Small molecular-biology laboratories run PCR in different tube formats, but they cannot buy and house a separate machine for each. They need a benchtop thermal cycler whose block can be swapped by the user. This order covers the base and the block for sixty 0.5 ml tubes. The machine heats and cools the tubes, and heats their caps from above so that nothing condenses there. Caps differ in height between tube makers. They must be pressed firmly, yet a careless user must not be able to crush them. The lid is opened with one hand and must stay open.

The machine stands in a humid room at 15 to 30 °C, often under a shelf. It is operated from a touch screen at the front. Lab staff carry it and change the block without tools.

| Item | Target or limit |
|---|---|
| Yearly volume | 800 |
| Tubes | 60 of 0.5 ml; body 7.6 mm at the seat's rim, 17° included taper |
| Cap tops above that rim | 10 to 17 mm |
| Total force on caps | at least 100 N, never above 150 N |
| Block temperature | 3 to 99 °C |
| Cap heater | up to 110 °C |
| Effort to connect a block | at most 25 N by hand |
| Width x depth x height, shut | at most 310 x 510 x 300 mm |
| Height, lid open | at most 460 mm |
| Mass, complete | at most 17 kg |
| Mass, removable part | at most 7 kg |
| Mains | 230 V, at most 850 W, IEC C14 inlet |
| Data | USB-A at the front, Ethernet at the rear |
| Safety | IEC 61010-1; finger access to ISO 13857 |
| Build cost | at most €1,900, tooling spread over five years |

**Design reasoning**

**What has to leave with the block**

The first decision is where to cut the machine in two. If only the metal block came out, the user would break and remake a thermal joint at every swap. I therefore let the heat sink, thermoelectric elements, block and heated lid leave as one module. The supply, power stages, fan and screen stay in the base. The price is weight in the hands: I estimate 6.2 kg against the 7 kg allowed.

The module could drop in from above or slide in level. Dropped in, its connectors would sit in the bay floor, under any spilled liquid and in the place the fan needs. I choose a level slide from the rear, with the connectors on an upright bulkhead behind the screen. Two acetal rails carry the module's side plates with 0.5 mm of play a side.

A fan behind the fins would block the way out, or every module would need its own. One 120 mm fan under the bay blows up into the fins, and the air leaves at the rear. The bay floor is its guard, with 4 mm slots. A baffle in the bay keeps the air from passing in front of the fins. The module slides out over the baffle's flat top, so its side plates run level 1 mm above that. Cut to the slope of the air guide, they would leave a wedge of about 115 mm² open at each side, where some air escapes the fins.

**Making 80 N feel like nothing**

The module needs eight heavy contacts and 37 signal contacts. Standard D-sub shells hold both and suit the cost aim better than a special connector. I allow 80 N to mate them, which is too much for a straight push under the 25 N limit. A stainless lever with a cam on each side draws the module home over 7 mm. The cam moves it at most 9.45 mm per radian, so the torque is 80 N x 9.45 mm = 0.76 N m. At the bar, 61 mm from the pivot, that is 12 N before friction. The slot ends at dead centre, so the contacts cannot push the module out again.

Alignment comes in stages. Pointed pins enter the module's panel 7.5 mm before home, and the connector shells meet at 5.5 mm. The sockets float 0.8 mm each way to take up what is left.

**The thermal stack**

Three 40 x 80 mm elements lie side by side, one for each zone. Six M3 screws from below pull the block onto them, each through disc springs set to 1,320 N. The pressure is 6 x 1,320 N / 9,480 mm² = 0.84 MPa. The springs keep that load as the stack grows and shrinks, and no plastic lies in the load path. A glass-filled PPS frame between two silicone sponge gaskets only keeps damp air from the cold elements.

The block is milled aluminium, with each well standing free at the top and holes drilled between the wells. It weighs about 0.2 kg, so it stores roughly 180 J per kelvin. The sink is an extrusion with 19 fins, 52.7 mm high and 152 mm long: 19 x 2 x 52.7 x 152 mm² = 0.30 m². Milling it from solid would cost far more. Only its pedestal, base edges and holes are cut.

**Pressing caps of unknown height**

A platen on springs alone would be simplest. Four springs of 8.5 N/mm give 34 N/mm together, so the 7 mm spread in cap height would change the force by about 240 N. The platen must follow the caps. A hand wheel drives it through a left-handed M10 thread of 1.5 mm pitch, so clockwise presses, and 14 mm of travel takes 9.3 turns. The springs stay in series: about 42 N at rest and 120 N after 2.3 mm, before their 4 mm of float is used up.

To stop the user at that point, the wheel drives through three ramped pawls that click over a slotted ring. At 120 N the greased thread needs about 120 N x 4.5 mm x 0.19 = 0.10 N m. I aim for the clutch to slip at 0.125 N m, which leaves something for the bearing and bush. Turned back, the pawls' square sides drive without slip.

The 120 N pushes the lid up 98 mm behind the latch pins and 85.5 mm ahead of the hinge. The catch therefore carries 120 x 85.5 / 183.5 = 56 N and the hinge 64 N. A steel carrier and bridge take this load, and the plastic shell takes none.

The lid weighs about 2 kg, with its centre some 90 mm from the hinge: 1.8 N m when shut. Two torsion springs of 2.5 mm wire give 530 N mm per radian each. Wound 55° when open and 145° when shut, they make 1.0 and 2.7 N m. Before friction, that is enough to raise the lid by itself, and a rotary damper slows it.

**What 800 a year will pay for**

Five years make 4,000 units. If a mould costs €20,000, it adds €5 to each, so the curved housing, lid shell, liner, deck and wheel are injection moulded. The housing and lid shell are flame-retardant PC-ABS. Chassis, tray, bulkhead, shelf and brackets are laser-cut and folded steel, because stamping dies for so many sheets would need far more pieces. Pins, rods and spindle are turned. The touch display, 24 V supply, fan, inlet, elements and damper are bought.

**Power and wiring**

The supply gives 33 A at 24 V. The controller holds the three bridge boards to 26 A together, and the control board with lid heater and fan draws 4 A. The whole rating, 33 A x 24 V = 792 W, would need a supply 93% efficient to stay within 850 W from the mains. At 30 A x 24 V = 720 W, 85% is enough. Thermal fuses in the block and on the sink lie in one loop through the module's connector. If the module is out or a fuse opens, the bridges are off. The lid's wires rise through the hinge cover in a slack loop.

**Building and servicing it**

The chassis takes inlet, earth stud, bay, bulkhead, supply and boards. The housing then slides on from the front, with the display's leads long enough to plug first. The module is stacked from the sink upward. Hinge and lid are built as one unit, which slides into an open notch in the deck and is held by four screws from below. The wheel's cap lifts off to reach the clutch.

**Check against the brief**

- Tubes: met, 6 x 10 wells to the given taper.
- Cap height: met; 120 N is available from 8.2 mm above the rim, and the raised platen clears 19.8 mm.
- Cap force: missed if the lid is pushed shut on tall caps with the platen still wound down, since the clutch does not limit that push. A stop that holds the lid up until the platen is wound fully up must be added and tried before release. The force from the wheel is to be tested on a load cell for every unit. The clutch's ramps and spring alone give 0.055 of its 0.125 N m, so friction must supply the rest or the spring must be stiffer. Drier or slicker grease on the thread will shift the force too. This is the design's most sensitive point.
- Block and cap-heater temperatures: to be tested. I expect the sink near 70 °C at full cooling. With the block at 3 °C that is 67 K across the elements, which leaves a single stage little cooling power. Whether a lower current holds 3 °C in a 30 °C room must first be worked out from their curves.
- Connecting effort: to be tested. It is 12 N before friction in cams and rails, which will take up much of the rest.
- Lid: staying open is met by calculation, with 1.0 N m of spring left at 90°. The rise from shut, 2.7 N m against 1.8 N m, is to be tested with the hinge's friction.
- Size: met, 277 mm wide, about 455 mm deep and 264 mm high; about 412 mm high with the lid open.
- Mass: met at about 15 kg complete; the module's 6.2 kg is to be confirmed by weighing.
- Mains: 230 V and C14 are met. The 850 W limit is to be tested: 720 W at 24 V leaves 130 W for the supply's losses.
- Data ports: met, USB-A in the nose and RJ45 in the rear wall.
- Block change without tools: met, by the hand lever and plug-in slide.
- Carrying: missed. The model has no grips and only 8 mm of room under its floor, so grips must be added.
- Humid room: to be tested. Gaskets close the elements' chamber, but the silicone round leads and screws is undrawn and must be specified.
- Finger access: met. ISO 13857 asks for 2 mm behind slots up to 4 mm wide, and 10 mm up to 6 mm. The fan's rotor lies 4.9 mm below the 4 mm slots, and 35 mm above the 5 mm slots of the chassis floor.
- IEC 61010-1: missed while the module can fall in a swap; the rest is to be tested. Earth stud, inlet boot, fuses and flame-retardant housing are there for it. The open lid bares a platen at up to 110 °C; a hot-surface warning must be added.
- Cost: not costed. Parts, assembly and tooling must be priced against €1,900 before release. Folded sheet, the extruded sink and standard connectors serve it.

Two more weaknesses remain. The module leaves to the rear, so a machine against a wall must be turned for a swap. The rails guide the module for only 136 mm, and after some 50 mm its centre is past their level part, so the user's hands must already hold it. Because 6.2 kg could fall on someone, the rails must be changed before release to carry the module, without the base tipping, until both hands can lift it off. The model does not yet have the lid stop, the changed rails, the grips or the hot-surface warning.

design.py (build123d, millimetres) builds the pieces and their assembly, and ends with product, the parts list, where each made piece names the folder of its shop programs. Its other words: bodies: what moves as one, the first standing still; joins: how the copies of a body hold; joints: a tree, each at 0 in the pose drawn; after: joints that move first; holds_by: the pair that keeps a setting, or hand, or load; stops: copies that meet at the end of a range; couples: gears, screws, belts and cables; followers: pushed along until they touch; springs: their two ends; cables: drawn only; order: each copy with the way it comes from, and how far; show: about six seconds of the product at work; comes_out: pulls right out; bends: pressed aside as the other moves; yearly: how many are made in a year; spec: the ratings, loads, sizes and flows of such a product; drives: what moves each axis. Part 1 of 4:

FILE: design.py
"""Benchtop PCR thermal cycler with an exchangeable 60-well block module.

x runs from the nose to the rear, y to the user's left. Large pieces are sized from the nose and the bench,
with the module docked and the lid shut; small ones about their own axis.
"""

import functools
import math

from build123d import *


# Sheet gauges
THIN, MEDIUM, THICK, HEAVY = 1.52, 1.9, 3.04, 4.76
EDGE = 0.3  # chamfer on turned edges, and on the brushed edges of large sheets
CLEAR_M3, CLEAR_M4, PILOT = 3.4, 4.5, 2.3  # PILOT takes a 2.9 tapping screw
SINK_M3 = 6.72  # head of an ISO 10642 M3
PRESS_M3, PRESS_M4 = 4.2, 5.4  # holes for self-clinching nuts and standoffs
PRESS_FIT = 0.02  # by which a reamed hole is smaller than its dowel pin
SHUT_OFF = 3  # the lean of faces where a mould's halves shut on each other

# Housing
FOOT_H, REAR, WALL_TOP, HOUSING_WALL = 8, 440, 181.5, 4
# height, x of the front at its middle and at its corners, half widths at the nose, the waist and the rear
HOUSING_PLANS = [(FOOT_H, 40, 47, 134, 138.5, 136), (215, -66, -22, 120, 131.5, 129)]
WAIST_X, NOSE_R, CREASE_R = 250, 24, 5
# x, height of the crown, its half width, fall to the shoulder, fall to the side
HOUSING_ROWS = [(-20, 70, 70, 2, 5), (20, 98, 84, 2, 6), (60, 124, 99, 2, 6), (100, 147.5, 100, 2, 6), (140, 171, 100, 3, 7),
                (180, 193.5, 98, 7, 11), (220, 212.5, 90, 14, 18), (260, 212, 90, 14, 18), *((x, 210, 90, 14, 18) for x in range(300, 461, 40))]
SHOULDER = 16  # width of the sweep from crown to shoulder
CREST, STEP_LEAN = (211.5, 209), 33  # the nose ends in a step that leans back from the crest
SKIRT_Y, SKIRT_LOW, LAND_Y, LAND_LOW = 117.75, 155, 123, 170
WALL_SCREWS, INSERT_D = [(340, 161), (393, 161)], 4
USB_AT, USB_FACING, USB_SIZE = (16.7, -81, 68), (-0.9, -0.17, -0.39), (15, 7.5)
USB_DEPTH, USB_WAY = 22, (-74, 88)
HOOK_X, HOOK_Z, HOOK_LONG, HOOK_HIGH, HOOK_LEAN = (158, 405), 18, 30, 26, 2.3  # hooks tie the side walls to the chassis' lips
HOOK_WALL, HOOK_SLOT, HOOK_FLARE = 2.8, (2.8, 10.6), (6, 1)  # the slot's width and depth; its lead-in's length and width

# Screen: sizes run up the slope from the lower edge of the bezel
SCREEN_FOOT, SCREEN_SLOPE = (60.4, 124.6), 30
BEZEL, BEZEL_T = (134.5, 195), 1.5
PICTURE, PICTURE_MID = (92, 152.5), 68.5
TOP_TRIM, TOP_TRIM_END, TOP_TRIM_FALL = 38.5, 181, 5
NAME_TRIM, NAME_TRIM_SIDE, NAME_TRIM_FALL = 29, 23, 4
TRIM_GAP = 0.3
LCD, LCD_BACK, LCD_HOLES = (104, 165), 12, (88, 140)
COMPUTER = (70, 116, 14)
DISPLAY_BOSSES = [(u, y) for u in (22, 115) for y in (-90, 90)]
LEG_X, LEG_FOOT, LEG_SCREWS = 64, 18, [(75, -60), (75, 60)]

# Chassis and bay
FLOOR_TOP = FOOT_H + THIN
CHASSIS_FRONT, CHASSIS_Y, CHASSIS_LIP = 52, 129, 20
BACK_X, BACK_NOTCH_Y, BACK_TOP = 440.5, 108, 176.5
FEET = [(x, y) for x in (84, 428) for y in (-112, 112)]
BAY_Y, BAY_FLOOR, BAY_FRONT = 116, 84, 224
BULKHEAD_X, BULKHEAD_TOP, BULKHEAD_FLANGE = 220, 176, 18
BULKHEAD_FOOT_SCREWS = [(231, y) for y in (-90, 0, 90)]
BULKHEAD_SIDE_SCREWS = [(231, 100), (231, 144)]
BACK_SCREWS = [(y, 74) for y in (-35, 35)]
FAN_X, FAN_SIDE, FAN_DEPTH, FAN_PITCH, FAN_BORE, FAN_HUB = 306, 120, 38, 105, 115.6, 54
SUPPLY_X, SUPPLY_SIZE, SUPPLY_HOLES = 150, (124, 196, 41), (50, 150)
SHELF_X, SHELF_Y, SHELF_TOP, SHELF_FOOT = (93, 199), 110, 62, 14
SHELF_WINDOW, LEG_WINDOW = (78, 46), (82, 32)
SHELF_SCREWS = [(x, y) for x in (108, 188) for y in (-118, 118)]
BOARD_T, STANDOFF = 1.6, 8
BRIDGE_BOARD, BRIDGE_HOLES, BRIDGE_AT = (100, 66), (92, 58), [(146, y) for y in (-70, 0, 70)]
CONTROL_BOARD, CONTROL_HOLES, CONTROL_Z = (130, 58), (122, 50), 101
INLET_AT, NETWORK_AT, EARTH_AT = (78, 44), (-78, 44), (400, 100)
WIRE_WAYS, WIRE_HOLE, MAINS_CLIPS = [(100, 30), (-100, 30)], 18, [(315, 100), (280, 100)]
GUARD_SLOT, GUARD_PITCH = 4, 6  # ISO 13857: no fingertip passes
NOSE_SLOTS, NOSE_SLOT = ((112, 150, 188), 103.5, 58), 34  # x and y of the slots beside the supply, x of those before it; their length
BAFFLE_X, BAFFLE_TOP, BAFFLE_FOOT, BAFFLE_SCREWS = (244, 266.5), 131, 15, [(235, -80), (235, 80)]
SILL_X, SILL = 374, (12, 188, 7)
RAIL_X, RAIL_LENGTH, RAIL_Y, RAIL_LIP, RAIL_SCREWS = 344, 152, (95, 109), 6, (-45, 45)
RAIL_RAMP, RAIL_FLARE, RAIL_PLAY = (16, 5), (9, 3), 0.5  # length and fall of the seat's ends, the same of the lip's; play a side
CATCH_X, CATCH_HEIGHTS, CATCH_T = (398.5, 440), (18, 33), 8.8
CATCH_SLOT, CATCH_SCREW, CATCH_SINK = 8, (432.5, 9.8), 0.45

# Module frame and connectors
WITHDRAWN = 283
FRAME_X, FRAME_Y, FRAME_Z = (230, 430), 100.5, (92, 173)
FRAME_IN = FRAME_Y - THIN
BOX_LOW, NOTCH_X, AIR_GUIDE_TOP = 132, 267.5, 142  # the box slides out over the air baffle
SIDE_SCREW = (258, 147.5)
POWER_Z, SIGNAL_Z = 160.5, 141.5
DSUB_FLANGE, DSUB_SCREWS, DSUB_SHELL, DSUB_BODY = (69.4, 12.5), 63.5, (56.4, 9.2), (54.8, 10.6)  # D-sub shell size C
SOCKET_FLOAT, SOCKET_BUSH = 0.8, 2.52  # the sockets' own bushes let them shift this far each way, and are this high
GUIDE_Y, GUIDE_D, GUIDE_WAY = 40.5, 3.4, 4.3
MODULE_BOARD_SCREW, MODULE_BOARD = (47.5, 163), (132, 34)
MODULE_BOARD_Z = 152

# Thermal stack
BLOCK_X = 348
SINK_X, SINK_BASE, PEDESTAL_TOP, PEDESTAL = (268, 420), (145.5, 159.5), 168.7, (86, 130)
FINS, FIN_PITCH, FIN_ROOT, FIN_TIP = 19, 10.8, 3.2, 1.8
FIN_INSET, FIN_LIFT = 1, 0.8  # the fins keep clear of the side plates and of the rails, so that only cut faces make the module's fit
PELTIER, PELTIER_PITCH, PELTIER_HOLE, FOIL_T = (80, 40, 3.6), 44, 5, 0.2
BLOCK_Z = PEDESTAL_TOP + PELTIER[2] + 2 * FOIL_T
BLOCK_FLANGE, BLOCK_H = (*PEDESTAL, 2.5), 17.5
WELLS, WELL_PITCH, WELL_OUTSIDE = (6, 10), (12.5, 11), 8.5
WELL_MOUTH, WELL_CONE, WELL_TIP = 7.6, 17, 2  # for 0.5 ml tubes
WELL_FREE, LIGHTENING = 9, 7.5  # the wells stand free for 9 and are joined below
SENSOR_X, SENSOR_Y, SENSOR_POCKET, SENSOR_SLOT, SENSOR_DEPTH = -6.25, (-38.5, 5.5, 38.5), 5, 2.4, 1.4
BLOCK_FUSE_X, BLOCK_FUSE = -6, (9, 2.2, 1.8)  # one lies over each gap between the elements
GASKET_T, SINK_GASKET_SET = 3, 2.4  # closed-cell silicone sponge, free and squeezed
RETAINER_ROOM, RETAINER_WALL, DECK_WINDOW = (PEDESTAL[0] + 1.2, PEDESTAL[1] + 1.2), 3, (75, 112)
CLAMP_X, CLAMP_LENGTH, CLAMP_GRIP, CLAMP_TAP, CLAMP_BORE = 20, 30, 4.8, (5.6, 6.4), 13
DISC, DISC_SET, CLAMP_WASHER = (6.2, 12.5, 0.7), 0.075, (3.2, 9, 0.8)  # a disc's cone is 0.3 high when free
SLEEVE, SLEEVE_SEAT = (3.2, 4.5, 8), 4.5  # nylon sleeves round the screws locate the elements and their foils
LEAD_Y, LEAD_NOTCH = 15, (2.2, 5.6)  # the notches and the screws' shanks are sealed with silicone, which is left undrawn

# Deck and lid catch
DECK_X, DECK_Y, DECK_TOP, DECK_T = (234.5, 434), 120.5, 180, 2.5
DECK_RIB, DECK_RIB_T, DECK_RIB_H, DECK_BOSS = (104, 14 * FIN_PITCH), 1.6, 5, 6.4  # a ring of screws and a rib press the block's gasket
DECK_NOTCH, DECK_TAIL_SCREW = (421, 85), (405, 91.4)  # the notch is open to the rear, for the hinge
DECK_PAD, DECK_PAD_X, DECK_PAD_GAP = (3, 5.6), 432.3, 0.5  # by these pads the hinge arms back the corners that stop the raised lever
PIN_X, PIN_Y, PIN_D, PIN_NECK, PIN_HEAD = 250, 44, 8, 4.5, 189.3
FLANGE_END, FLANGE_Z, FLANGE_WINDOW = 284, FRAME_Z[1] - THIN, (240, 276, 33)
FRONT_POSTS = [(277, -80), (277, 80)]
AIR_GUIDE_SCREWS = [(-60, 153), (60, 153)]
ROCKER_AT, ROCKER_TURN, ROCKER_BOSS, ROCKER_WEB = (253, 211), 7, 8, (198, 210)  # its pivot stands over the hooks, so no load turns it
CLAW_X, CLAW_Z, HEEL_X = (252.4, 255, 261), (185, 188.5, 189.1), 269  # a hook's tip, throat and back; its foot, its tip and its top
TAB_W, TAB_TOP, TAB_R, LUG_X, CATCH_SPRING_Z = 36, 222.5, 2, 270, 196
BUTTON, BUTTON_X, BUTTON_Z = (13, 52), 232, (211, 225)
BUTTON_WALL, BUTTON_RIB, BUTTON_ROOT = 1.8, 1.2, 0.9  # its wall, that of the tab's socket, and the radius of all inside corners

# Lock lever
HUB = (414, 152)
CAM_R, CAM_SHUT, CAM_OPEN, CAM_SLOT, LOCK_PIN_D = 20, 10, 17, 4.6, 4
LEVER_Y, LEVER_ARM, LEVER_DROP = 101.2, (8, 25.5), 61
LEVER_LIP = (90, 16)  # a finger pulls the lever up by it
PIVOT_D, PIVOT_FLANGE, PIVOT_HOLES = 8, (15, 2.4), (5.6, 1.8)  # the radius that its four small holes lie on, and their size

# Hinge
HINGE = (433.5, 191)
COVER_R, COVER_Y, COVER_WALL = 22, 89, 2.5
COVER_SCREWS, COVER_SPACER = [(450.3, -50), (450.3, 50)], (3.2, 6, 15)
BRACKET_X, CHEEK_Y, BRACKET_EAR = (404, 445), 78, 10
BRACKET_SCREWS, BRACKET_SEAT = [(410, k * FIN_PITCH) for k in (-5.5, -1.5, 1.5, 5.5)], (8, 147)  # put in between the fins
SHAFT_D, TANG = 10, 7
CRANK_R, CRANK_T, CRANK_HUB, CRANK_FLAT, CRANK_TIP, CRANK_PIN, CROSS_HOLE, ROD_D = 13.5, 9.53, 8.5, 7.5, 5, 5, 4.2, 8
SPRING_WIRE, SPRING_R, SPRING_TURNS, SPRING_PITCH, SPRING_LEG, SPRING_PRELOAD = 2.5, 7.5, 16, 2.8, 13, 55
LID_WIRE_Y, LID_WIRE_CLIP = -60, (372, -86)

# Lid
LID_LOW, LID_WALL, LID_TAIL, LID_GAP = 182.5, 3, 9, 1.8
LID_WIDTHS, LID_DRAFT = (134.5, 134.5, 130), 3  # half widths at the front, the middle and the rear
# x, height of the crown, its half width, fall to the shoulder, fall to the side
LID_ROWS = [(205, 205, 90, 10, 14), (245, 224, 91, 13, 18), (285, 239, 92, 17, 22), (325, 248, 92, 20, 25),
            (365, 251, 92, 21, 25), (405, 251, 92, 20, 24), (445, 248, 92, 18, 22)]
LINER_T, LINER_BEND, HINGE_GAP_Y = 2, 3, 100
LINER_SCREWS, LINER_CUP = [(x, y) for x in (245, 403) for y in (-119, 119)], (6.2, 2.7, 1.6)  # the cup's bore, depth and wall
LINER_FRONT_SCREW = (237, 0)
SHROUD, SHROUD_R, SHROUD_TOP, SEAL_GROOVE = (98, 138), 7, 210.3, (2.2, 6)
CARRIER_X, CARRIER_Y, CARRIER_Z, CARRIER_TOP, CARRIER_WINDOW = (241, 380), 92, 185.2, 206, (293.5, 74.5)
BRIDGE_W, BRIDGE_Z, BRIDGE_SCREW = 60, 236, (20, 198)
SHELL_SCREWS = [(BLOCK_X + x, y) for x in (-20, 20) for y in (-81, 81)]
PLATEN = (90, 130, 4)
PLATEN_BOSS, PLATEN_SEAT, PLATEN_POSTS, FLOAT_SHOULDER, FLOAT_SLEEVE = 7, 8, (60, 104), 10, (4.2, 7, 3)
PLATE_Z, PLATEN_TRAVEL, PLATE_GUIDE_Y = 225, 14, 79
STUD_D, STUD_PITCH, STUD_COLLAR, STUD_SEAT, STUD_THREAD, STUD_SCREWS = 10, 1.5, 23, 3, 33, 16  # left-hand, so clockwise presses; greased
SPINDLE_Z, SPINDLE_TOP, SPINDLE_D, NECK_D, RING_Z, RING_D = 230, 262, 16, 14, (240.3, 247), 34
THRUST, DOG_R, DOG_D, DOG_H, DOG_LAP = (17, 30, 4), 14, 4, 1.3, 1  # a needle bearing with its washers; the dog that stops the platen at the top
CLIP = (12, 23, 1.3)  # DIN 6799: groove, outside, thickness
RING_SLOTS, RING_SLOT, RING_SLOT_R = 9, (4.763, 2.2), 11.5
PAWLS, PAWL_R, PAWL_W, PAWL_RAMP, PAWL_DISC = 3, (12.5, 16.5), 4.2, 25, (18.4, 37, 2)
WHEEL_D, WHEEL_Z, WHEEL_TOP, WHEEL_WALL, WHEEL_HUB, FLUTES, DISH_Z = 72, RING_Z[1], 264, 3, 18, 18, 245.5

BOTTOM = (Align.CENTER, Align.CENTER, Align.MIN)
TOP = (Align.CENTER, Align.CENTER, Align.MAX)
SIDES = (-1, 1)


def tan(degrees):
    return math.tan(math.radians(degrees))


def polar(r, degrees):
    return r * math.cos(math.radians(degrees)), r * math.sin(math.radians(degrees))


def corners(a, b):
    return [(i * a / 2, j * b / 2) for i in SIDES for j in SIDES]


def area(x0, x1, y0, y1, r=0, mode=Mode.ADD):
    """A rectangle between those edges, with corner radius r."""
    with BuildSketch(mode=Mode.PRIVATE) as face:
        with Locations(((x0 + x1) / 2, (y0 + y1) / 2)):
            RectangleRounded(abs(x1 - x0), abs(y1 - y0), r) if r else Rectangle(abs(x1 - x0), abs(y1 - y0))
    return face.sketch


def centred(size, r=0):
    return area(-size[0] / 2, size[0] / 2, -size[1] / 2, size[1] / 2, r)


def folded(points, t, r=None):
    """The section of a sheet of thickness t that lies to the left of the line through points, with inner bend radius r."""
    r, spots = r or t, [Vector(*p) for p in points]
    ways = [(b - a).normalized() for a, b in zip(spots, spots[1:])]
    lefts = [Vector(-w.Y, w.X) for w in ways]
    pairs = zip([lefts[0], *lefts], [*lefts, lefts[-1]])
    far = [p + (a + b) * (t / (1 + a.dot(b))) for p, (a, b) in zip(spots, pairs)]
    with BuildSketch(mode=Mode.PRIVATE) as section:
        with BuildLine():
            Polyline(*spots, *far[::-1], close=True)
        make_face()
        for near, back, a, b in zip(spots[1:], far[1:], ways, ways[1:]):
            inner, outer = (back, near) if a.cross(b).Z > 0 else (near, back)
            fillet(section.vertices().sort_by_distance(outer)[0], r + t)
            fillet(section.vertices().sort_by_distance(inner)[0], r)
    return section.sketch


def prism(sketch, plane, start, end):
    """The sketch laid on the plane, from start to end along its normal."""
    return extrude(plane.offset(start) * sketch, amount=end - start, dir=plane.z_dir, mode=Mode.PRIVATE)


def bores(plane, places, d, start, end):
    """Cylinders at those places of the plane, from start to end along its normal."""
    low = plane.offset(min(start, end))
    return [Solid.make_cylinder(d / 2, abs(end - start), Plane(low.from_local_coords(p), z_dir=low.z_dir)) for p in places]


def pegs(plane, places, d, start, end, draft):
    """Cones of diameter d at start, which widen by the draft toward end."""
    way = plane.z_dir * math.copysign(1, end - start)
    length = abs(end - start)
    return [Solid.make_cone(d / 2, d / 2 + length * tan(draft), length, Plane(plane.offset(start).from_local_coords(p), z_dir=way)) for p in places]


def tub(size, r, z0, z1, draft, x=0):
    """A rounded rectangle at z0 that grows by the draft toward z1."""
    grow = abs(z1 - z0) * tan(draft)
    with BuildPart(mode=Mode.PRIVATE) as body:
        for z, g in ((z0, 0), (z1, grow)):
            with BuildSketch(Plane.XY.offset(z)):
                with Locations((x, 0)):
                    RectangleRounded(size[0] + 2 * g, size[1] + 2 * g, r + g)
        loft(ruled=True)
    return body.part


def turned(points):
    """A body of revolution about z from (radius, z) points."""
    with BuildPart(mode=Mode.PRIVATE) as body:
        with BuildSketch(Plane.XZ):
            with BuildLine():
                Polyline(*points, close=True)
            make_face()
        revolve(axis=Axis.Z)
    return body.part


def outline(*points):
    with BuildSketch(mode=Mode.PRIVATE) as face:
        with BuildLine():
            Polyline(*points, close=True)
        make_face()
    return face.sketch


ACROSS = Plane.XZ  # sketch in x and z; its normal is -y
ALONG = Plane.YZ  # sketch in y and z; its normal is +x
LEVEL = Plane.XY


# ---------------------------------------------------------------- housing and screen

SCREEN = Plane((SCREEN_FOOT[0], 0, SCREEN_FOOT[1]), x_dir=(1, 0, tan(SCREEN_SLOPE)), z_dir=(-tan(SCREEN_SLOPE), 0, 1))
TOP_TRIM_PLANE = Plane(SCREEN.location * Location((BEZEL[0], 0, 0), (0, TOP_TRIM_FALL, 0)))
NAME_TRIM_PLANE = Plane(SCREEN.location * Location((0, 0, 0), (0, -NAME_TRIM_FALL, 0)))


def crowned(rows, inset):
    """All that lies under a top with a raised middle band and two shoulders, less the inset."""
    sections = []
    for k, (x, z, half, fall, edge) in enumerate(rows):
        before, after = rows[max(k - 1, 0)], rows[min(k + 1, len(rows) - 1)]
        z -= inset * math.hypot(1, (after[1] - before[1]) / (after[0] - before[0]))
        half -= inset * fall / (1.5 * SHOULDER)
        slope = (edge - fall) / (150 - half - SHOULDER)
        edges = [Edge.make_line((x, -half, z), (x, half, z)), Edge.make_line((x, -150, -20), (x, 150, -20))]
        for s in SIDES:
            knee, rim = (x, s * (half + SHOULDER), z - fall), (x, s * 150, z - edge)
            edges.append(Edge.make_spline([(x, s * half, z), knee], [(0, s, 0), (0, s, -slope)]))
            edges += [Edge.make_line(knee, rim), Edge.make_line(rim, (x, s * 150, -20))]
        sections.append(Wire(edges))
    return Solid.make_loft(sections)


def blended(plan, top, r):
    """What both bodies share, with a radius where the top meets the sides."""
    with BuildPart(mode=Mode.PRIVATE) as body:
        add(plan)
        add(top, mode=Mode.INTERSECT)
        sides = [f for f in plan.faces() if abs(f.normal_at().X) < 0.9999 and abs(f.normal_at().Z) < 0.9]
        high = [e for e in body.edges() if min(v.Z for v in e.vertices()) > plan.bounding_box().min.Z + 15]
        fillet([e for e in high if any(f.distance_to(e @ 0.5) < 0.01 for f in sides)], r)
    return body.part


def housing_plan(inset):
    """The chin and both sides, less the inset; it runs on past the floor and the rear."""
    low, high = HOUSING_PLANS
    below = [a - (b - a) * 0.05 for a, b in zip(low, high)]
    with BuildPart(mode=Mode.PRIVATE) as plan:
        for z, front, corner, nose, waist, rear in (below, high):
            front, corner = front + 1.1 * inset, corner + 1.1 * inset
            with BuildSketch(LEVEL.offset(z)) as level:
                with BuildLine():
                    ThreePointArc((corner, inset - nose), (front, 0), (corner, nose - inset))
                    for s in SIDES:
                        ThreePointArc((corner, s * (nose - inset)), (WAIST_X, s * (waist - inset)), (REAR + 10, s * (rear - inset)))
                    Line((REAR + 10, inset - rear), (REAR + 10, rear - inset))
                make_face()
                fillet(level.vertices().group_by(Axis.X)[0], NOSE_R - inset)
        loft(ruled=True)
    return plan.part


def step_x(z, inset=0):
    """Where the step behind the crest lies at that height."""
    return CREST[0] + (CREST[1] - z) * tan(STEP_LEAN) - inset / math.cos(math.radians(STEP_LEAN))


def behind_step(inset, low):
    return prism(outline((step_x(300, inset), 300), (step_x(low, inset), low), (520, low), (520, 300)), ACROSS, -160, 160)


def bay_opening(inset, low):
    """The room between the two walls' skirts, widened by the inset."""
    foot = SKIRT_Y + inset - (LAND_LOW - low) * tan(0.7)
    right = [(foot, low), (SKIRT_Y + inset, LAND_LOW), (LAND_Y + inset / 2, WALL_TOP), (LAND_Y + inset / 2, 200)]
    room = prism(outline(*right, *[(-y, z) for y, z in right[::-1]]), ALONG, 200, 500)
    if inset:
        return room & behind_step(inset, low - 1)
    under = WALL_TOP - HOUSING_WALL
    return room & prism(outline((step_x(300), 300), (step_x(under), under), (210, under), (210, low - 1), (520, low - 1), (520, 300)), ACROSS, -160, 160)


@functools.cache
def housing_body(inset=0):
    """The housing as a solid; with an inset, the room inside it."""
    body = blended(housing_plan(inset), crowned(HOUSING_ROWS, inset), CREASE_R - inset) - behind_step(inset, WALL_TOP - inset)
    return body - bay_opening(inset, SKIRT_LOW + HOUSING_WALL - inset) if inset else body


def bezel_outline(grow=0):
    return area(-grow, BEZEL[0] + grow, -BEZEL[1] / 2 - grow, BEZEL[1] / 2 + grow)


def top_trim_outline(grow=0, past=0):
    near, far = BEZEL[1] / 2 + grow, TOP_TRIM_END / 2 + grow
    start = TRIM_GAP - 2 * grow
    with BuildSketch(mode=Mode.PRIVATE) as trim:
        with BuildLine():
            for s in SIDES:
                SagittaArc((start, s * near), (TOP_TRIM + past, s * (far - past / 4)), s * 0.8)
            Line((start, -near), (start, near))
            Line((TOP_TRIM + past, past / 4 - far), (TOP_TRIM + past, far - past / 4))
        make_face()
    return trim.sketch


def name_trim_outline(grow=0):
    half, start = BEZEL[1] / 2 + grow, 2 * grow - TRIM_GAP
    with BuildSketch(mode=Mode.PRIVATE) as trim:
        with BuildLine():
            Polyline((-NAME_TRIM_SIDE - grow, -half), (start, -half), (start, half), (-NAME_TRIM_SIDE - grow, half))
            ThreePointArc((-NAME_TRIM_SIDE - grow, half), (-NAME_TRIM - grow, 0), (-NAME_TRIM_SIDE - grow, -half))
        make_face()
        fillet(trim.vertices().group_by(Axis.X)[0], 11 + grow)
    return trim.sketch


USB_PLANE = Plane(USB_AT, x_dir=Vector(USB_FACING).cross(Vector(0, 0, 1)), z_dir=USB_FACING)


def usb_window(reach):
    """It runs along the screen's slope, as the mould's slide does."""
    place = Plane(USB_PLANE.offset(-HOUSING_WALL / 2).origin, x_dir=(0, 1, 0), z_dir=-SCREEN.x_dir)
    return place.location * tub((USB_SIZE[0] + 0.8, USB_SIZE[1] + 0.5), 1, -6, reach, 0.7)


def trim_seats(wall):
    """The wall follows the recesses of both trims."""
    return [prism(top_trim_outline(wall, 5 + wall), TOP_TRIM_PLANE, -THIN - wall, 4), prism(name_trim_outline(wall), NAME_TRIM_PLANE, -THIN - wall, 4)]


def housing_as_moulded():
    with BuildPart() as room:
        add(housing_body(HOUSING_WALL))
        add(trim_seats(HOUSING_WALL - 1.4), mode=Mode.SUBTRACT)
    with BuildPart() as housing:
        add(housing_body())
        add(prism(area(-50, REAR, -160, 160), LEVEL, FOOT_H, 260), mode=Mode.INTERSECT)
        add(room.part, mode=Mode.SUBTRACT)
        add(bay_opening(0, SKIRT_LOW - 5), mode=Mode.SUBTRACT)
        add(pegs(SCREEN, DISPLAY_BOSSES, 7, -LCD_BACK, -3, 1))
        add(prism(bezel_outline(TRIM_GAP + 0.1), SCREEN, -THIN, 4), mode=Mode.SUBTRACT)
        add(prism(top_trim_outline(TRIM_GAP, 5), TOP_TRIM_PLANE, -THIN, 4), mode=Mode.SUBTRACT)
        add(prism(name_trim_outline(TRIM_GAP), NAME_TRIM_PLANE, -THIN, 4), mode=Mode.SUBTRACT)
        with BuildSketch(SCREEN):
            with Locations((PICTURE_MID, 0)):
                RectangleRounded(LCD[0] + 1.5, LCD[1] + 1.5, 1.5)
        extrude(amount=-LCD_BACK, mode=Mode.SUBTRACT)
        add(pegs(SCREEN, DISPLAY_BOSSES, PILOT, -3.2, -LCD_BACK, 0.5), mode=Mode.SUBTRACT)
        add(usb_window(8), mode=Mode.SUBTRACT)
    return housing.part


def make_housing():
    with BuildPart() as housing:
        add(housing_as_moulded())
        add(bores(ACROSS, SKIRT_HOLES, INSERT_D, -SKIRT_Y - 5, SKIRT_Y + 5), mode=Mode.SUBTRACT)
    return housing.part


def hook_slot():
    """The room for the chassis' lip; it flares at both ends."""
    (wide, deep), (lead, flare), half = HOOK_SLOT, HOOK_FLARE, HOOK_LONG / 2 + 1
    with BuildPart(mode=Mode.PRIVATE) as slot:
        for z, grow in ((0, deep * tan(1)), (deep, 0)):
            near, far = -HOOK_WALL - 0.4 + grow, -HOOK_WALL - 0.4 - wide - grow
            side = [(-half, near + flare), (lead - half, near), (half - lead, near), (half, near + flare)]
            with BuildSketch(LEVEL.offset(z)):
                add(outline(*side, *[(x, near + far - y) for x, y in side[::-1]]))
        loft(ruled=True)
    return slot.part


def hook_ends():
    """What lies between a hook's two leaning ends."""
    half, lean = HOOK_LONG / 2, HOOK_HIGH * tan(SHUT_OFF)
    return prism(outline((-half, 0), (half, 0), (half - lean, HOOK_HIGH), (lean - half, HOOK_HIGH)), ACROSS, -1, HOOK_LONG)


def make_wall_hook():
    """Sized from the foot of its back, which leans as the wall does and is cemented to it."""
    half, shoulder, reach = HOOK_LONG / 2, HOOK_SLOT[1] + HOOK_WALL, 2 * HOOK_WALL + HOOK_SLOT[0] + 0.8
    back = -HOOK_HIGH * tan(HOOK_LEAN)
    section = outline((0, 0), (back, HOOK_HIGH), (back - 2, HOOK_HIGH), (back - 2.4, shoulder), (0.3 - reach, shoulder), (-reach, 0))
    with BuildPart() as hook:
        add(prism(section, ALONG, -half, half))
        add(hook_ends(), mode=Mode.INTERSECT)
        add(hook_slot(), mode=Mode.SUBTRACT)
    return hook.part


def on_inner_wall(x, side):
    """Where a hook lies on the inside of a side wall."""
    point, normal = max(housing_plan(HOUSING_WALL).find_intersection_points(Axis((x, 0, HOOK_Z), (0, side, 0))), key=lambda hit: side * hit[0].Y)
    along = normal.cross(Vector(0, 0, 1))
    return Location(Plane(point, x_dir=along, z_dir=along.cross(normal))) * Rot(-HOOK_LEAN, 0, 0)


def make_screen_bezel():
    with BuildPart() as bezel:
        with BuildSketch():
            add(bezel_outline())
            with Locations((PICTURE_MID, 0)):
                Rectangle(*PICTURE, mode=Mode.SUBTRACT)
        extrude(amount=BEZEL_T)
    return bezel.part


def make_top_trim():
    with BuildPart() as trim:
        extrude(top_trim_outline(), amount=THIN, dir=(0, 0, 1))
    return trim.part


def make_name_trim():
    with BuildPart() as trim:
        extrude(name_trim_outline(), amount=THIN, dir=(0, 0, 1))
    return trim.part


# ---------------------------------------------------------------- lid shell and liner

LID_REAR = HINGE[0] + LID_TAIL
HINGE_GAP_X = HINGE[0] - COVER_R - 1.5
LINER_SEAT = LID_LOW + LINER_CUP[1] + LINER_CUP[2]


def lid_plan(inset):
    """Sides and rear of the lid, less the inset; it runs on past the front."""
    with BuildPart(mode=Mode.PRIVATE) as plan:
        for z in (LID_LOW - 10, 260):
            lean = (z - LID_LOW) * tan(LID_DRAFT) + inset
            rear = LID_REAR - (z - LID_LOW) * tan(1) - inset
            front, middle, back = (w - lean for w in LID_WIDTHS)
            with BuildSketch(LEVEL.offset(z)) as level:
                with BuildLine():
                    for s in SIDES:
                        ThreePointArc((207, s * front), (310, s * middle), (rear, s * back))
                    Line((207, -front), (207, front))
                    Line((rear, -back), (rear, back))
                make_face()
                fillet(level.vertices().group_by(Axis.X)[-1], 8 - inset)
        loft(ruled=True)
    return plan.part


@functools.cache
def lid_body(inset=0):
    """The lid as a solid; with an inset, the room inside it."""
    return blended(lid_plan(inset), crowned(LID_ROWS, inset), CREASE_R - inset)


def lid_profile():
    """The lid from the side: its front follows the step, and its heel is round about the hinge."""
    with BuildSketch(mode=Mode.PRIVATE) as profile:
        add(outline((step_x(270, -LID_GAP), 270), (step_x(LID_LOW, -LID_GAP), LID_LOW), (LID_REAR + 0.2, LID_LOW), (LID_REAR + 0.2, 270)))
        fillet(profile.vertices().group_by(Axis.X)[-1].sort_by(Axis.Y)[0], LID_TAIL + 0.2)
    return profile.sketch


def hinge_gap(top):
    return prism(outline((-HINGE_GAP_Y - 1, 170), (HINGE_GAP_Y + 1, 170), (HINGE_GAP_Y - 1, top), (1 - HINGE_GAP_Y, top)), ALONG, HINGE_GAP_X, 460)


def lid_openings():
    """The dish for the wheel, the spindle's hole and the button's window."""
    centre = [(BLOCK_X, 0)]
    window = tub((BUTTON[0] + 2.5, BUTTON[1] + 1.5), 3, BUTTON_Z[0] - 1.5, BUTTON_Z[1] + 3, 3.5, BUTTON_X - 0.4)
    return [*pegs(LEVEL, centre, WHEEL_D + 3, DISH_Z, 256, 15), *pegs(LEVEL, centre, 38, DISH_Z - LID_WALL - 1, DISH_Z + 1, 1), window]


def lid_dish(wall):
    return pegs(LEVEL, [(BLOCK_X, 0)], WHEEL_D + 3 + 1.5 * wall, DISH_Z - wall, 256, 15)


def make_lid_shell():
    seat, liner = BRIDGE_Z + THICK, LINER_SEAT
    with BuildPart() as fittings:
        add(lid_dish(LID_WALL))
        add(pegs(LEVEL, SHELL_SCREWS, 6.5, seat, 256, 1))
        add(pegs(LEVEL, LINER_SCREWS, 6, liner, 256, 0.6))
    with BuildPart() as room:
        add(lid_body(LID_WALL))
        add(fittings.part, mode=Mode.SUBTRACT)
    with BuildPart() as shell:
        add(lid_body())
        add(prism(lid_profile(), ACROSS, -150, 150), mode=Mode.INTERSECT)
        add(room.part, mode=Mode.SUBTRACT)
        add(lid_openings(), mode=Mode.SUBTRACT)
        add(hinge_gap(HINGE[1] + COVER_R + 1), mode=Mode.SUBTRACT)
        add(pegs(LEVEL, SHELL_SCREWS, PILOT, seat + 7.4, seat, 0.5), mode=Mode.SUBTRACT)
        add(pegs(LEVEL, LINER_SCREWS, PILOT, liner + 10, liner, 0.5), mode=Mode.SUBTRACT)
    return shell.part


def liner_section():
    return folded([(step_x(225, -LID_GAP), 225), (step_x(LID_LOW, -LID_GAP), LID_LOW), (HINGE[0] + 1, LID_LOW)], LINER_T, LINER_BEND)


def shroud_tub(out, z0, z1, draft):
    """The shroud's plan, grown by that much."""
    return tub([side + 2 * out for side in SHROUD], SHROUD_R + out, z0, z1, draft, BLOCK_X)


def shroud_room(top=SHROUD_TOP + 1):
    return shroud_tub(-LINER_T, LID_LOW - 1, top, -0.7)


def seal_groove():
    wide, deep = SEAL_GROOVE
    return shroud_tub(wide, LID_LOW - 1, LID_LOW + deep, -0.7) - shroud_tub(0, LID_LOW - 1, LID_LOW + deep, 0.7)


def liner_cups():
    """They sink the screws' heads, so that nothing but the seal meets the deck."""
    countersink = pegs(LEVEL, [LINER_FRONT_SCREW], CLEAR_M3, LID_LOW + (SINK_M3 - CLEAR_M3) / 2 + 0.1, LID_LOW - 1, 45)
    return pegs(LEVEL, LINER_SCREWS, LINER_CUP[0], LID_LOW + LINER_CUP[1], LID_LOW - 1, 2) + countersink


def make_lid_liner():
    with BuildPart() as liner:
        add(prism(liner_section(), ACROSS, -140, 140))
        add(lid_body(LID_WALL + 0.3), mode=Mode.INTERSECT)
        add(shroud_tub(0.25, LID_LOW + 1, SHROUD_TOP, -1))
        add(shroud_tub(SEAL_GROOVE[0] + LINER_T, LID_LOW + 1, LID_LOW + SEAL_GROOVE[1] + LINER_T, -1))
        add(pegs(LEVEL, [LINER_FRONT_SCREW], 7, CARRIER_Z, LID_LOW + 1.5, 10))
        add(pegs(LEVEL, LINER_SCREWS, LINER_CUP[0] + 2 * LINER_CUP[2], LINER_SEAT, LID_LOW + 1, 2))
        add([shroud_room(), seal_groove(), *liner_cups()], mode=Mode.SUBTRACT)
        add(prism(area(HINGE_GAP_X, 460, -HINGE_GAP_Y, HINGE_GAP_Y, 2), LEVEL, 180, 190), mode=Mode.SUBTRACT)
        add(bores(LEVEL, [(PIN_X, s * PIN_Y) for s in SIDES], PIN_D + 3, 180, 186), mode=Mode.SUBTRACT)
        add(bores(LEVEL, [*LINER_SCREWS, LINER_FRONT_SCREW], CLEAR_M3, LID_LOW, LINER_SEAT), mode=Mode.SUBTRACT)
    return liner.part


# The seal's section, outward from the groove's inner wall and up from the liner's face. The deck bends its lip back by 1.2;
# its foot is 0.6 thicker than the groove is wide, and is pinched all round.
SEAL_FOOT = (-0.3, SEAL_GROOVE[0] + 0.3, SEAL_GROOVE[1] - 1.6)
SEAL_OUTSIDE = [(3.7, -3.7), (4.2, -3), (SEAL_FOOT[1], 0), SEAL_FOOT[1:]]
SEAL_INSIDE = [(3.4, -3.7), (SEAL_FOOT[0], 0), SEAL_FOOT[::2]]


def round_shroud(rows):
    with BuildPart(mode=Mode.PRIVATE) as body:
        for out, z in rows:
            with BuildSketch(LEVEL.offset(z)):
                RectangleRounded(SHROUD[0] + 2 * out, SHROUD[1] + 2 * out, SHROUD_R + out)
        loft(ruled=True)
    return body.part


def make_lid_seal():
    with BuildPart() as seal:
        add(round_shroud(SEAL_OUTSIDE))
        add(round_shroud(SEAL_INSIDE), mode=Mode.SUBTRACT)
    return seal.part


# ---------------------------------------------------------------- deck and hinge cover

DECK_LOW, SKIRT_FOOT = DECK_TOP - DECK_T, FRAME_Z[1] + 0.1
RIB_SCREWS = [(s * DECK_RIB[0] / 2, k * FIN_PITCH) for s in SIDES for k in (-4.5, s / 2, 4.5)]  # between the fins
END_SCREWS = [(0, s * DECK_RIB[1] / 2) for s in SIDES]  # each in a bore through a fin
DECK_SCREWS = [*((BLOCK_X + x, y) for x, y in RIB_SCREWS + END_SCREWS), *((DECK_TAIL_SCREW[0], s * DECK_TAIL_SCREW[1]) for s in SIDES)]
BRACKET_FACE = SINK_BASE[1] + THICK


def make_deck():
    side = outline((FRAME_X[0] + 1, SKIRT_FOOT), (FRAME_X[1], SKIRT_FOOT), (FRAME_X[1] + 0.2, DECK_TOP), (DECK_X[0], DECK_TOP))
    room = outline((FRAME_X[0] + 3.5, SKIRT_FOOT - 1), (REAR, SKIRT_FOOT - 1), (REAR, DECK_LOW), (DECK_X[0] + 2, DECK_LOW))
    with BuildPart() as skirt:
        add(prism(side, ACROSS, -FRAME_Y - 1, FRAME_Y + 1))
        add(tub((400, 2 * FRAME_Y), 1, SKIRT_FOOT, DECK_TOP, 1.5, BLOCK_X), mode=Mode.INTERSECT)
        add(prism(room, ACROSS, -FRAME_Y - 1, FRAME_Y + 1) & tub((400, 2 * FRAME_Y - 3.6), 1, SKIRT_FOOT - 1, DECK_TOP, -1.5, BLOCK_X), mode=Mode.SUBTRACT)
    with BuildPart() as deck:
        add(prism(area(*DECK_X, -DECK_Y, DECK_Y, 1.5), LEVEL, DECK_LOW, DECK_TOP))
        add(skirt.part)
        outer, inner = ([side + s * (DECK_RIB_T - 0.2) for side in DECK_RIB] for s in (1, -1))
        add(tub(outer, 9.4, DECK_LOW - DECK_RIB_H, DECK_LOW, 1, BLOCK_X) - tub(inner, 8, DECK_LOW - DECK_RIB_H, DECK_LOW, -1, BLOCK_X))
        pins = [(PIN_X, s * PIN_Y) for s in SIDES]
        add(pegs(LEVEL, pins, 9, FLANGE_Z + THIN, DECK_LOW, 1))
        add(pegs(LEVEL, DECK_SCREWS, DECK_BOSS, SINK_BASE[1], DECK_LOW, 0.6))
        with Locations(*[(DECK_PAD_X, s * (ARM_Y + HEAVY / 2)) for s in SIDES]):
            add(tub(DECK_PAD, 0.5, HINGE[1] - ARM_R - DECK_PAD_GAP, DECK_TOP, 1))
        with BuildSketch(LEVEL.offset(DECK_TOP)):
            with Locations((BLOCK_X, 0)):
                RectangleRounded(*DECK_WINDOW, 6)
            add(area(DECK_NOTCH[0], DECK_X[1] + 5, -DECK_NOTCH[1], DECK_NOTCH[1], 2))
        extrude(amount=-DECK_T, mode=Mode.SUBTRACT)
        add(pegs(LEVEL, pins, CLEAR_M4, DECK_TOP, FLANGE_Z, 0.5), mode=Mode.SUBTRACT)
        add(pegs(LEVEL, DECK_SCREWS, PILOT - 0.15, DECK_LOW - 0.5, SINK_BASE[1], 0.5), mode=Mode.SUBTRACT)
    return deck.part


def cover_body(inset=0):
    """The drum over the hinge, about the hinge's axis; with an inset, the room inside it."""
    r, low, half = COVER_R - inset, DECK_TOP - HINGE[1] - bool(inset), COVER_Y - inset
    with BuildPart(mode=Mode.PRIVATE) as drum:
        with BuildSketch(ACROSS):
            with BuildLine():
                ThreePointArc(polar(r, 2), (0, r), polar(r, 178))
                Polyline(polar(r, 178), (-r - 0.45, low), (r + 0.45, low), polar(r, 2))
            make_face()
        extrude(amount=half + 1, both=True)
        add(prism(outline((-half, low), (half, low), (half - 1, r + 1), (1 - half, r + 1)), ALONG, -30, 30), mode=Mode.INTERSECT)
        fillet([e for e in drum.edges() if abs(e.center().Y) > half - 2 and e.center().Z > low + 1], 3.2 - inset)
    return drum.part


def cover_slots():
    half = SHAFT_D / 2 + 0.6
    with BuildSketch(mode=Mode.PRIVATE) as slot:
        Circle(half)
        add(outline((-half, 0), (-half - 1, -15), (half + 1, -15), (half, 0)))
    return [prism(slot.sketch, ACROSS, -COVER_Y - 1, COVER_Y + 1), *pegs(LEVEL, [(3, LID_WIRE_Y)], 8, 15, COVER_R + 1, 1)]


def make_hinge_cover():
    """Its two bosses stand on spacers on the hinge bracket, so it comes off with the hinge."""
    low, foot = DECK_TOP - HINGE[1], BRACKET_FACE + COVER_SPACER[2] - HINGE[1]
    bosses = [(x - HINGE[0], y) for x, y in COVER_SCREWS]
    with BuildPart() as room:
        add(cover_body(COVER_WALL))
        add(pegs(LEVEL, bosses, 6.2, low - 1, COVER_R, 0.5), mode=Mode.SUBTRACT)
    with BuildPart() as cover:
        add(cover_body())
        add(room.part, mode=Mode.SUBTRACT)
        add(pegs(LEVEL, bosses, 6.1, foot, low, 0.5))
        add(cover_slots(), mode=Mode.SUBTRACT)
        add(pegs(LEVEL, bosses, PILOT - 0.2, low + 19, foot, 0.5), mode=Mode.SUBTRACT)
    return cover.part


# ---------------------------------------------------------------- chassis and bay

FAN_SCREWS = [(FAN_X + x, y) for x, y in corners(FAN_PITCH, FAN_PITCH)]
SUPPLY_SCREWS = [(SUPPLY_X + x, y) for x, y in corners(*SUPPLY_HOLES)]
BRIDGE_POSTS = [(x + u, y + v) for x, y in BRIDGE_AT for u, v in corners(*BRIDGE_HOLES)]
CONTROL_POSTS = [(y, CONTROL_Z + z) for y, z in corners(*CONTROL_HOLES)]
DISPLAY_SCREWS = [(PICTURE_MID + u, y) for u, y in corners(*LCD_HOLES)]
CONNECTOR_SCREWS = [(s * DSUB_SCREWS / 2, z) for z in (POWER_Z, SIGNAL_Z) for s in SIDES]
GUIDE_PINS = [(s * GUIDE_Y, POWER_Z) for s in SIDES]
CATCH_SCREWS = [(CATCH_SCREW[0], HUB[1] + s * CATCH_SCREW[1]) for s in SIDES]
SKIRT_HOLES = [*WALL_SCREWS, CATCH_SCREWS[1]]  # for the inserts; the catch's upper screw holds the housing too
RAIL_MID = sum(RAIL_Y) / 2
RAIL_SCREW_Y = RAIL_Y[1] - 4
RAIL_HOLES = [(RAIL_X + x, s * RAIL_SCREW_Y) for x in RAIL_SCREWS for s in SIDES]
INLET_SCREWS = [(INLET_AT[0] + s * 20, INLET_AT[1]) for s in SIDES]
NETWORK_SCREWS = [(NETWORK_AT[0] + s * 14, NETWORK_AT[1]) for s in SIDES]


def socket_windows():
    with BuildSketch(mode=Mode.PRIVATE) as windows:
        with Locations((0, POWER_Z), (0, SIGNAL_Z)):
            RectangleRounded(*(side + 2 * SOCKET_FLOAT + 0.2 for side in DSUB_BODY), 2)
    return windows.sketch


def brushed(sheet):
    """A thin sheet with its cut edges broken on both faces; round holes stay square, for clinch nuts and screw heads."""
    def through(edge):
        return abs(edge.length - THIN) < 0.005

    with BuildPart() as part:
        add(sheet)
        cuts = part.faces().filter_by(lambda face: any(map(through, face.edges())))
        chamfer([edge for edge in cuts.edges() if not through(edge) and not edge.is_closed], EDGE)
    return part.part


def chassis_as_folded():
    back, flat, wide = BACK_X + THIN, CHASSIS_Y - 2 * THIN - 0.5, CHASSIS_Y + 2.5
    half = [(CHASSIS_FRONT, flat - 12), (CHASSIS_FRONT + 12, flat), (BACK_X - 6, flat), (BACK_X - 6, wide), (back + 1, wide)]
    wall = [(wide, 0), (wide, 20), (CHASSIS_Y - 1, BACK_TOP), (BACK_NOTCH_Y, BACK_TOP), (BACK_NOTCH_Y, BAY_FLOOR)]
    with BuildPart() as chassis:
        add(prism(folded([(CHASSIS_FRONT, FOOT_H), (back, FOOT_H), (back, BACK_TOP)], THIN), ACROSS, -wide, wide))
        add(prism(outline(*half, *[(x, -y) for x, y in half[::-1]]), LEVEL, 0, 200), mode=Mode.INTERSECT)
        add(prism(outline(*wall, *[(-y, z) for y, z in wall[::-1]]), ALONG, 0, 450), mode=Mode.INTERSECT)
        lips = [(-CHASSIS_Y, FOOT_H + CHASSIS_LIP), (-CHASSIS_Y, FOOT_H), (CHASSIS_Y, FOOT_H), (CHASSIS_Y, FOOT_H + CHASSIS_LIP)]
        add(prism(folded(lips, THIN), ALONG, 92, BACK_X - 9))
        with BuildSketch(LEVEL.offset(FOOT_H)):  # air intake
            with Locations((FAN_X + 14, 0)):
                with GridLocations(9, 76, 16, 2):
                    SlotOverall(68, 5, rotation=90)
            with Locations(*[(x, s * NOSE_SLOTS[1]) for x in NOSE_SLOTS[0] for s in SIDES]):
                SlotOverall(NOSE_SLOT, GUARD_SLOT)
            with Locations((NOSE_SLOTS[2], 0)):
                with GridLocations(0, NOSE_SLOT + 6, 1, 5):
                    SlotOverall(NOSE_SLOT, GUARD_SLOT, rotation=90)
        extrude(amount=THIN, mode=Mode.SUBTRACT)
        with BuildSketch(ALONG.offset(BACK_X)):
            with Locations(INLET_AT):
                RectangleRounded(27.5, 47.5, 2)  # IEC 60320 C14 with switch and fuse
            with Locations(NETWORK_AT):
                RectangleRounded(17, 16, 1)  # RJ45
            with Locations(*[(s * BACK_NOTCH_Y, HUB[1]) for s in SIDES]):
                RectangleRounded(11, CATCH_SLOT + 4, 2)
        extrude(amount=THIN, mode=Mode.SUBTRACT)
        floor, rear = (FOOT_H, FLOOR_TOP), (BACK_X, back)
        add(bores(LEVEL, FEET, PRESS_M3, *floor), mode=Mode.SUBTRACT)
        add(bores(LEVEL, LEG_SCREWS + SHELF_SCREWS + BULKHEAD_FOOT_SCREWS, CLEAR_M3, *floor), mode=Mode.SUBTRACT)
        add(bores(LEVEL, [*SUPPLY_SCREWS, EARTH_AT], CLEAR_M4, *floor), mode=Mode.SUBTRACT)
        add(bores(ALONG, INLET_SCREWS, PRESS_M3, *rear), mode=Mode.SUBTRACT)
        add(bores(ALONG, BACK_SCREWS + NETWORK_SCREWS, CLEAR_M3, *rear), mode=Mode.SUBTRACT)
    return chassis.part


def make_chassis():
    return brushed(chassis_as_folded())


def make_bulkhead():
    """Its top flange takes the connectors' 80 N. Through its slots the fan draws air over the supply from the slots in the nose's floor."""
    end, flat, rear = BULKHEAD_X + BULKHEAD_FLANGE, BAY_Y - 2 * THIN - 0.5, BULKHEAD_X + THIN
    section = [(rear - BULKHEAD_FLANGE, BULKHEAD_TOP - THIN), (BULKHEAD_X, BULKHEAD_TOP - THIN), (BULKHEAD_X, FLOOR_TOP), (end, FLOOR_TOP)]
    with BuildPart() as bulkhead:
        add(prism(folded(section, THIN), ACROSS, -flat, flat))
        add(prism(folded([(end, BAY_Y), (BULKHEAD_X, BAY_Y), (BULKHEAD_X, -BAY_Y), (end, -BAY_Y)], THIN), LEVEL, BAY_FLOOR + 6, LAND_LOW - 1))
        add(prism(socket_windows(), ALONG, BULKHEAD_X, rear), mode=Mode.SUBTRACT)
        with BuildSketch(ALONG.offset(BULKHEAD_X)):
            with Locations((0, 43)):
                with GridLocations(7, 0, 21, 1):
                    SlotOverall(46, GUARD_SLOT, rotation=90)
        extrude(amount=THIN, mode=Mode.SUBTRACT)
        add(bores(ALONG, WIRE_WAYS, WIRE_HOLE, BULKHEAD_X, rear), mode=Mode.SUBTRACT)
        add(bores(ALONG, CONNECTOR_SCREWS + GUIDE_PINS, CLEAR_M3, BULKHEAD_X, rear), mode=Mode.SUBTRACT)
        add(bores(ALONG, CONTROL_POSTS, PRESS_M3, BULKHEAD_X, rear), mode=Mode.SUBTRACT)
        add(bores(ACROSS, BULKHEAD_SIDE_SCREWS, PRESS_M3, -BAY_Y, BAY_Y), mode=Mode.SUBTRACT)
        add(bores(LEVEL, BULKHEAD_FOOT_SCREWS, PRESS_M3, FLOOR_TOP, FLOOR_TOP + THIN), mode=Mode.SUBTRACT)
    return bulkhead.part

def bay_tray_as_folded():
    wide, low = BAY_Y + THIN, BAY_FLOOR - THIN
    with BuildPart() as tray:
        add(prism(folded([(-wide, LAND_LOW), (-wide, low), (wide, low), (wide, LAND_LOW)], THIN), ALONG, BAY_FRONT, BACK_X - 2 * THIN - 0.5))
        add(prism(folded([(BACK_X, BAY_FLOOR - 18), (BACK_X, BAY_FLOOR), (BACK_X - 10, BAY_FLOOR)], THIN), ACROSS, -52, 52))
        with BuildSketch(LEVEL.offset(low)):  # the fan's guard
            for x in range(-9 * GUARD_PITCH, 10 * GUARD_PITCH, GUARD_PITCH):
                with Locations((FAN_X + x, 0)):
                    SlotOverall(2 * math.sqrt((FAN_BORE / 2) ** 2 - x ** 2), GUARD_SLOT, rotation=90)
        extrude(amount=THIN, mode=Mode.SUBTRACT)
        add(bores(LEVEL, FAN_SCREWS, 5.3, low, BAY_FLOOR), mode=Mode.SUBTRACT)
        add(bores(LEVEL, RAIL_HOLES, CLEAR_M3, low, BAY_FLOOR) + bores(LEVEL, BAFFLE_SCREWS, PRESS_M3, low, BAY_FLOOR), mode=Mode.SUBTRACT)
        add(bores(ACROSS, SKIRT_HOLES + BULKHEAD_SIDE_SCREWS, 3.8, -wide, wide), mode=Mode.SUBTRACT)  # the tray is set to the guide pins with a gauge
        add(bores(ACROSS, CATCH_SCREWS[:1], PRESS_M3, -wide, wide), mode=Mode.SUBTRACT)
        add(bores(ALONG, BACK_SCREWS, PRESS_M3, BACK_X - THIN, BACK_X), mode=Mode.SUBTRACT)
    return tray.part


def make_bay_tray():
    return brushed(bay_tray_as_folded())


def make_air_baffle():
    (front, rear), flat, relief = BAFFLE_X, FRAME_Y - 2 * THIN - 0.5, 2 * THIN + 0.5
    with BuildPart() as baffle:
        add(prism(folded([(front - BAFFLE_FOOT, BAY_FLOOR), (front + THIN, BAY_FLOOR), (front + THIN, BAFFLE_TOP)], THIN), ACROSS, -flat, flat))
        add(prism(folded([(rear, FRAME_Y), (front, FRAME_Y), (front, -FRAME_Y), (rear, -FRAME_Y)], THIN), LEVEL, BAY_FLOOR + relief, BAFFLE_TOP))
        add(bores(LEVEL, BAFFLE_SCREWS, CLEAR_M3, BAY_FLOOR, BAY_FLOOR + THIN), mode=Mode.SUBTRACT)
    return baffle.part


def make_board_shelf():
    """Its windows let the supply breathe."""
    half = [(SHELF_Y - THIN, SHELF_TOP - THIN), (SHELF_Y - THIN, FLOOR_TOP), (SHELF_Y + SHELF_FOOT, FLOOR_TOP)]
    with BuildPart() as shelf:
        add(prism(folded([*[(-y, z) for y, z in half[::-1]], *half], THIN), ALONG, *SHELF_X))
        with BuildSketch(LEVEL.offset(SHELF_TOP)):
            with Locations(*BRIDGE_AT):
                RectangleRounded(*SHELF_WINDOW, 4)
        extrude(amount=-THIN, mode=Mode.SUBTRACT)
        with BuildSketch(ACROSS):
            with Locations((sum(SHELF_X) / 2, (FLOOR_TOP + SHELF_TOP) / 2)):
                RectangleRounded(*LEG_WINDOW, 4)
        extrude(amount=SHELF_Y, both=True, mode=Mode.SUBTRACT)
        add(bores(LEVEL, BRIDGE_POSTS, PRESS_M3, SHELF_TOP - THIN, SHELF_TOP), mode=Mode.SUBTRACT)
        add(bores(LEVEL, SHELF_SCREWS, PRESS_M3, FLOOR_TOP, FLOOR_TOP + THIN), mode=Mode.SUBTRACT)
    return shelf.part


def make_display_bracket():
    top = SCREEN.from_local_coords((128, 0, -LCD_BACK))
    knee = top.Z - (top.X - LEG_X) * tan(SCREEN_SLOPE)
    plate, leg = (-LCD_BACK - THIN, -LCD_BACK), (LEG_X, LEG_X + THIN)
    with BuildPart() as bracket:
        add(prism(folded([(top.X, top.Z), (LEG_X, knee), (LEG_X, FLOOR_TOP), (LEG_X + LEG_FOOT, FLOOR_TOP)], THIN), ACROSS, -98, 98))
        with BuildSketch(SCREEN.offset(plate[0])):
            with Locations((PICTURE_MID, 0)):
                RectangleRounded(COMPUTER[0] + 4, COMPUTER[1] + 4, 4)
        extrude(amount=THIN, mode=Mode.SUBTRACT)
        add(bores(SCREEN, DISPLAY_BOSSES + DISPLAY_SCREWS, CLEAR_M3, *plate), mode=Mode.SUBTRACT)
        add(bores(ALONG, [USB_WAY], WIRE_HOLE, *leg), mode=Mode.SUBTRACT)
        add(bores(LEVEL, LEG_SCREWS, PRESS_M3, FLOOR_TOP, FLOOR_TOP + THIN), mode=Mode.SUBTRACT)
    return bracket.part


# A rail is sized from its middle and the bay floor; its lip lies toward +y. At both ends the lip flares and the seat is a ramp.
RAIL_SEAT, RAIL_HALF = FRAME_Z[0] - BAY_FLOOR, (RAIL_Y[1] - RAIL_Y[0]) / 2
RAIL_PILOTS = [(x, RAIL_SCREW_Y - RAIL_MID) for x in RAIL_SCREWS]


def rail_lip():
    half, lip, (lead, flare) = RAIL_LENGTH / 2 - RAIL_RAMP[0] - 4, FRAME_Y + RAIL_PLAY - RAIL_MID, RAIL_FLARE
    return outline((-half, RAIL_HALF), (-half, lip + flare), (lead - half, lip), (half - lead, lip), (half, lip + flare), (half, RAIL_HALF))


def make_guide_rail():
    with BuildPart() as rail:
        half, (lead, fall) = RAIL_LENGTH / 2, RAIL_RAMP
        end = [(half, 0), (half, RAIL_SEAT - fall), (half - lead, RAIL_SEAT)]
        add(prism(outline(*end, *[(-x, z) for x, z in end[::-1]]), ACROSS, -RAIL_HALF, RAIL_HALF))
        add(prism(rail_lip(), LEVEL, RAIL_SEAT, RAIL_SEAT + RAIL_LIP))
        add(bores(LEVEL, RAIL_PILOTS, PILOT, 0, RAIL_SEAT + RAIL_LIP), mode=Mode.SUBTRACT)
    return rail.part


# A catch is sized from the lever's axis.
CATCH_HOLES, CATCH_SINK_D = [(x - HUB[0], z - HUB[1]) for x, z in CATCH_SCREWS], SINK_M3 + 2 * CATCH_SINK


def catch_outline():
    front, rear = (x - HUB[0] for x in CATCH_X)
    low, high = (h / 2 for h in CATCH_HEIGHTS)
    slot = CATCH_SLOT / 2
    with BuildSketch(mode=Mode.PRIVATE) as wedge:
        add(outline((front, -low), (rear - 6, -high), (rear, -high), (rear, high), (rear - 6, high), (front, low)))
        fillet(wedge.vertices().group_by(Axis.X)[0], 2)
        Circle(slot, mode=Mode.SUBTRACT)
        add(outline((0, -slot), (rear - 4, -slot), (rear, -slot - 1.5), (rear, slot + 1.5), (rear - 4, slot), (0, slot)), mode=Mode.SUBTRACT)
    return wedge.sketch


def make_catch():
    with BuildPart() as catch:
        add(prism(catch_outline(), LEVEL, 0, CATCH_T))
        with Locations((-CAM_SHUT, 0, CATCH_T)):
            Hole((LOCK_PIN_D - PRESS_FIT) / 2)
        with Locations(*[(x, y, CATCH_T) for x, y in CATCH_HOLES]):
            CounterSinkHole(CLEAR_M3 / 2, CATCH_SINK_D / 2, counter_sink_angle=90)
    return catch.part


GUIDE_SHOULDER, GUIDE_BODY, GUIDE_TAP = FRAME_X[0] - BULKHEAD_X - THIN, 7, (5.5, 6.8)
GUIDE_TIP = GUIDE_SHOULDER + 7.5
GUIDE_NOSE = [(0.6, GUIDE_TIP), (GUIDE_D / 2, GUIDE_TIP - 1.8), (GUIDE_D / 2, GUIDE_SHOULDER), (GUIDE_BODY / 2, GUIDE_SHOULDER)]


def make_guide_pin():
    with BuildPart() as pin:
        add(turned([(0, GUIDE_TIP), *GUIDE_NOSE, (GUIDE_BODY / 2, EDGE), (GUIDE_BODY / 2 - EDGE, 0), (0, 0)]))
        add(tapped(LEVEL, [(0, 0)], 3, 0, 1, GUIDE_TAP), mode=Mode.SUBTRACT)
    return pin.part


def board(size, holes):
    with BuildPart() as bare:
        with BuildSketch():
            RectangleRounded(*size, 2)
            with Locations(*holes):
                Circle(1.6, mode=Mode.SUBTRACT)
        extrude(amount=BOARD_T)
    return bare.part


def make_bridge_board():
    return board(BRIDGE_BOARD, corners(*BRIDGE_HOLES))


def make_control_board():
    return board(CONTROL_BOARD, corners(*CONTROL_HOLES))


MODULE_BOARD_HOLES = [(s * MODULE_BOARD_SCREW[0], MODULE_BOARD_SCREW[1] - MODULE_BOARD_Z) for s in SIDES]
MODULE_BOARD_NOTCH = (62, 1.5)  # width, and height above the board's middle: the power plug's cups pass here


def make_module_board():
    with BuildPart() as bare:
        add(board(MODULE_BOARD, MODULE_BOARD_HOLES))
        add(prism(area(-MODULE_BOARD_NOTCH[0] / 2, MODULE_BOARD_NOTCH[0] / 2, MODULE_BOARD_NOTCH[1], 30, 1), LEVEL, 0, BOARD_T), mode=Mode.SUBTRACT)
    return bare.part


# ---------------------------------------------------------------- module frame and lock

MODULE_BOARD_POSTS = [(s * MODULE_BOARD_SCREW[0], MODULE_BOARD_SCREW[1]) for s in SIDES]
LATCH_PINS = [(PIN_X, s * PIN_Y) for s in SIDES]


def module_side():
    (front, rear), (low, top) = FRAME_X, FRAME_Z
    heel = HUB[0] + LEVER_ARM[0]  # the lever's bar comes to rest against it
    with BuildSketch(mode=Mode.PRIVATE) as side:
        add(outline((front, top), (front, BOX_LOW), (NOTCH_X, BOX_LOW), (NOTCH_X, low), (heel, low), (heel, 128), (rear, 140), (rear, top)))
        fillet(side.vertices().sort_by_distance((NOTCH_X, low))[0], 2)  # this corner runs up the rail's ramp
    return side.sketch


def make_side_plate():
    with BuildPart() as plate:
        add(prism(module_side(), LEVEL, 0, THIN))
        add(bores(LEVEL, [SIDE_SCREW], CLEAR_M3, 0, THIN) + bores(LEVEL, [HUB], CLEAR_M4, 0, THIN), mode=Mode.SUBTRACT)
    return plate.part
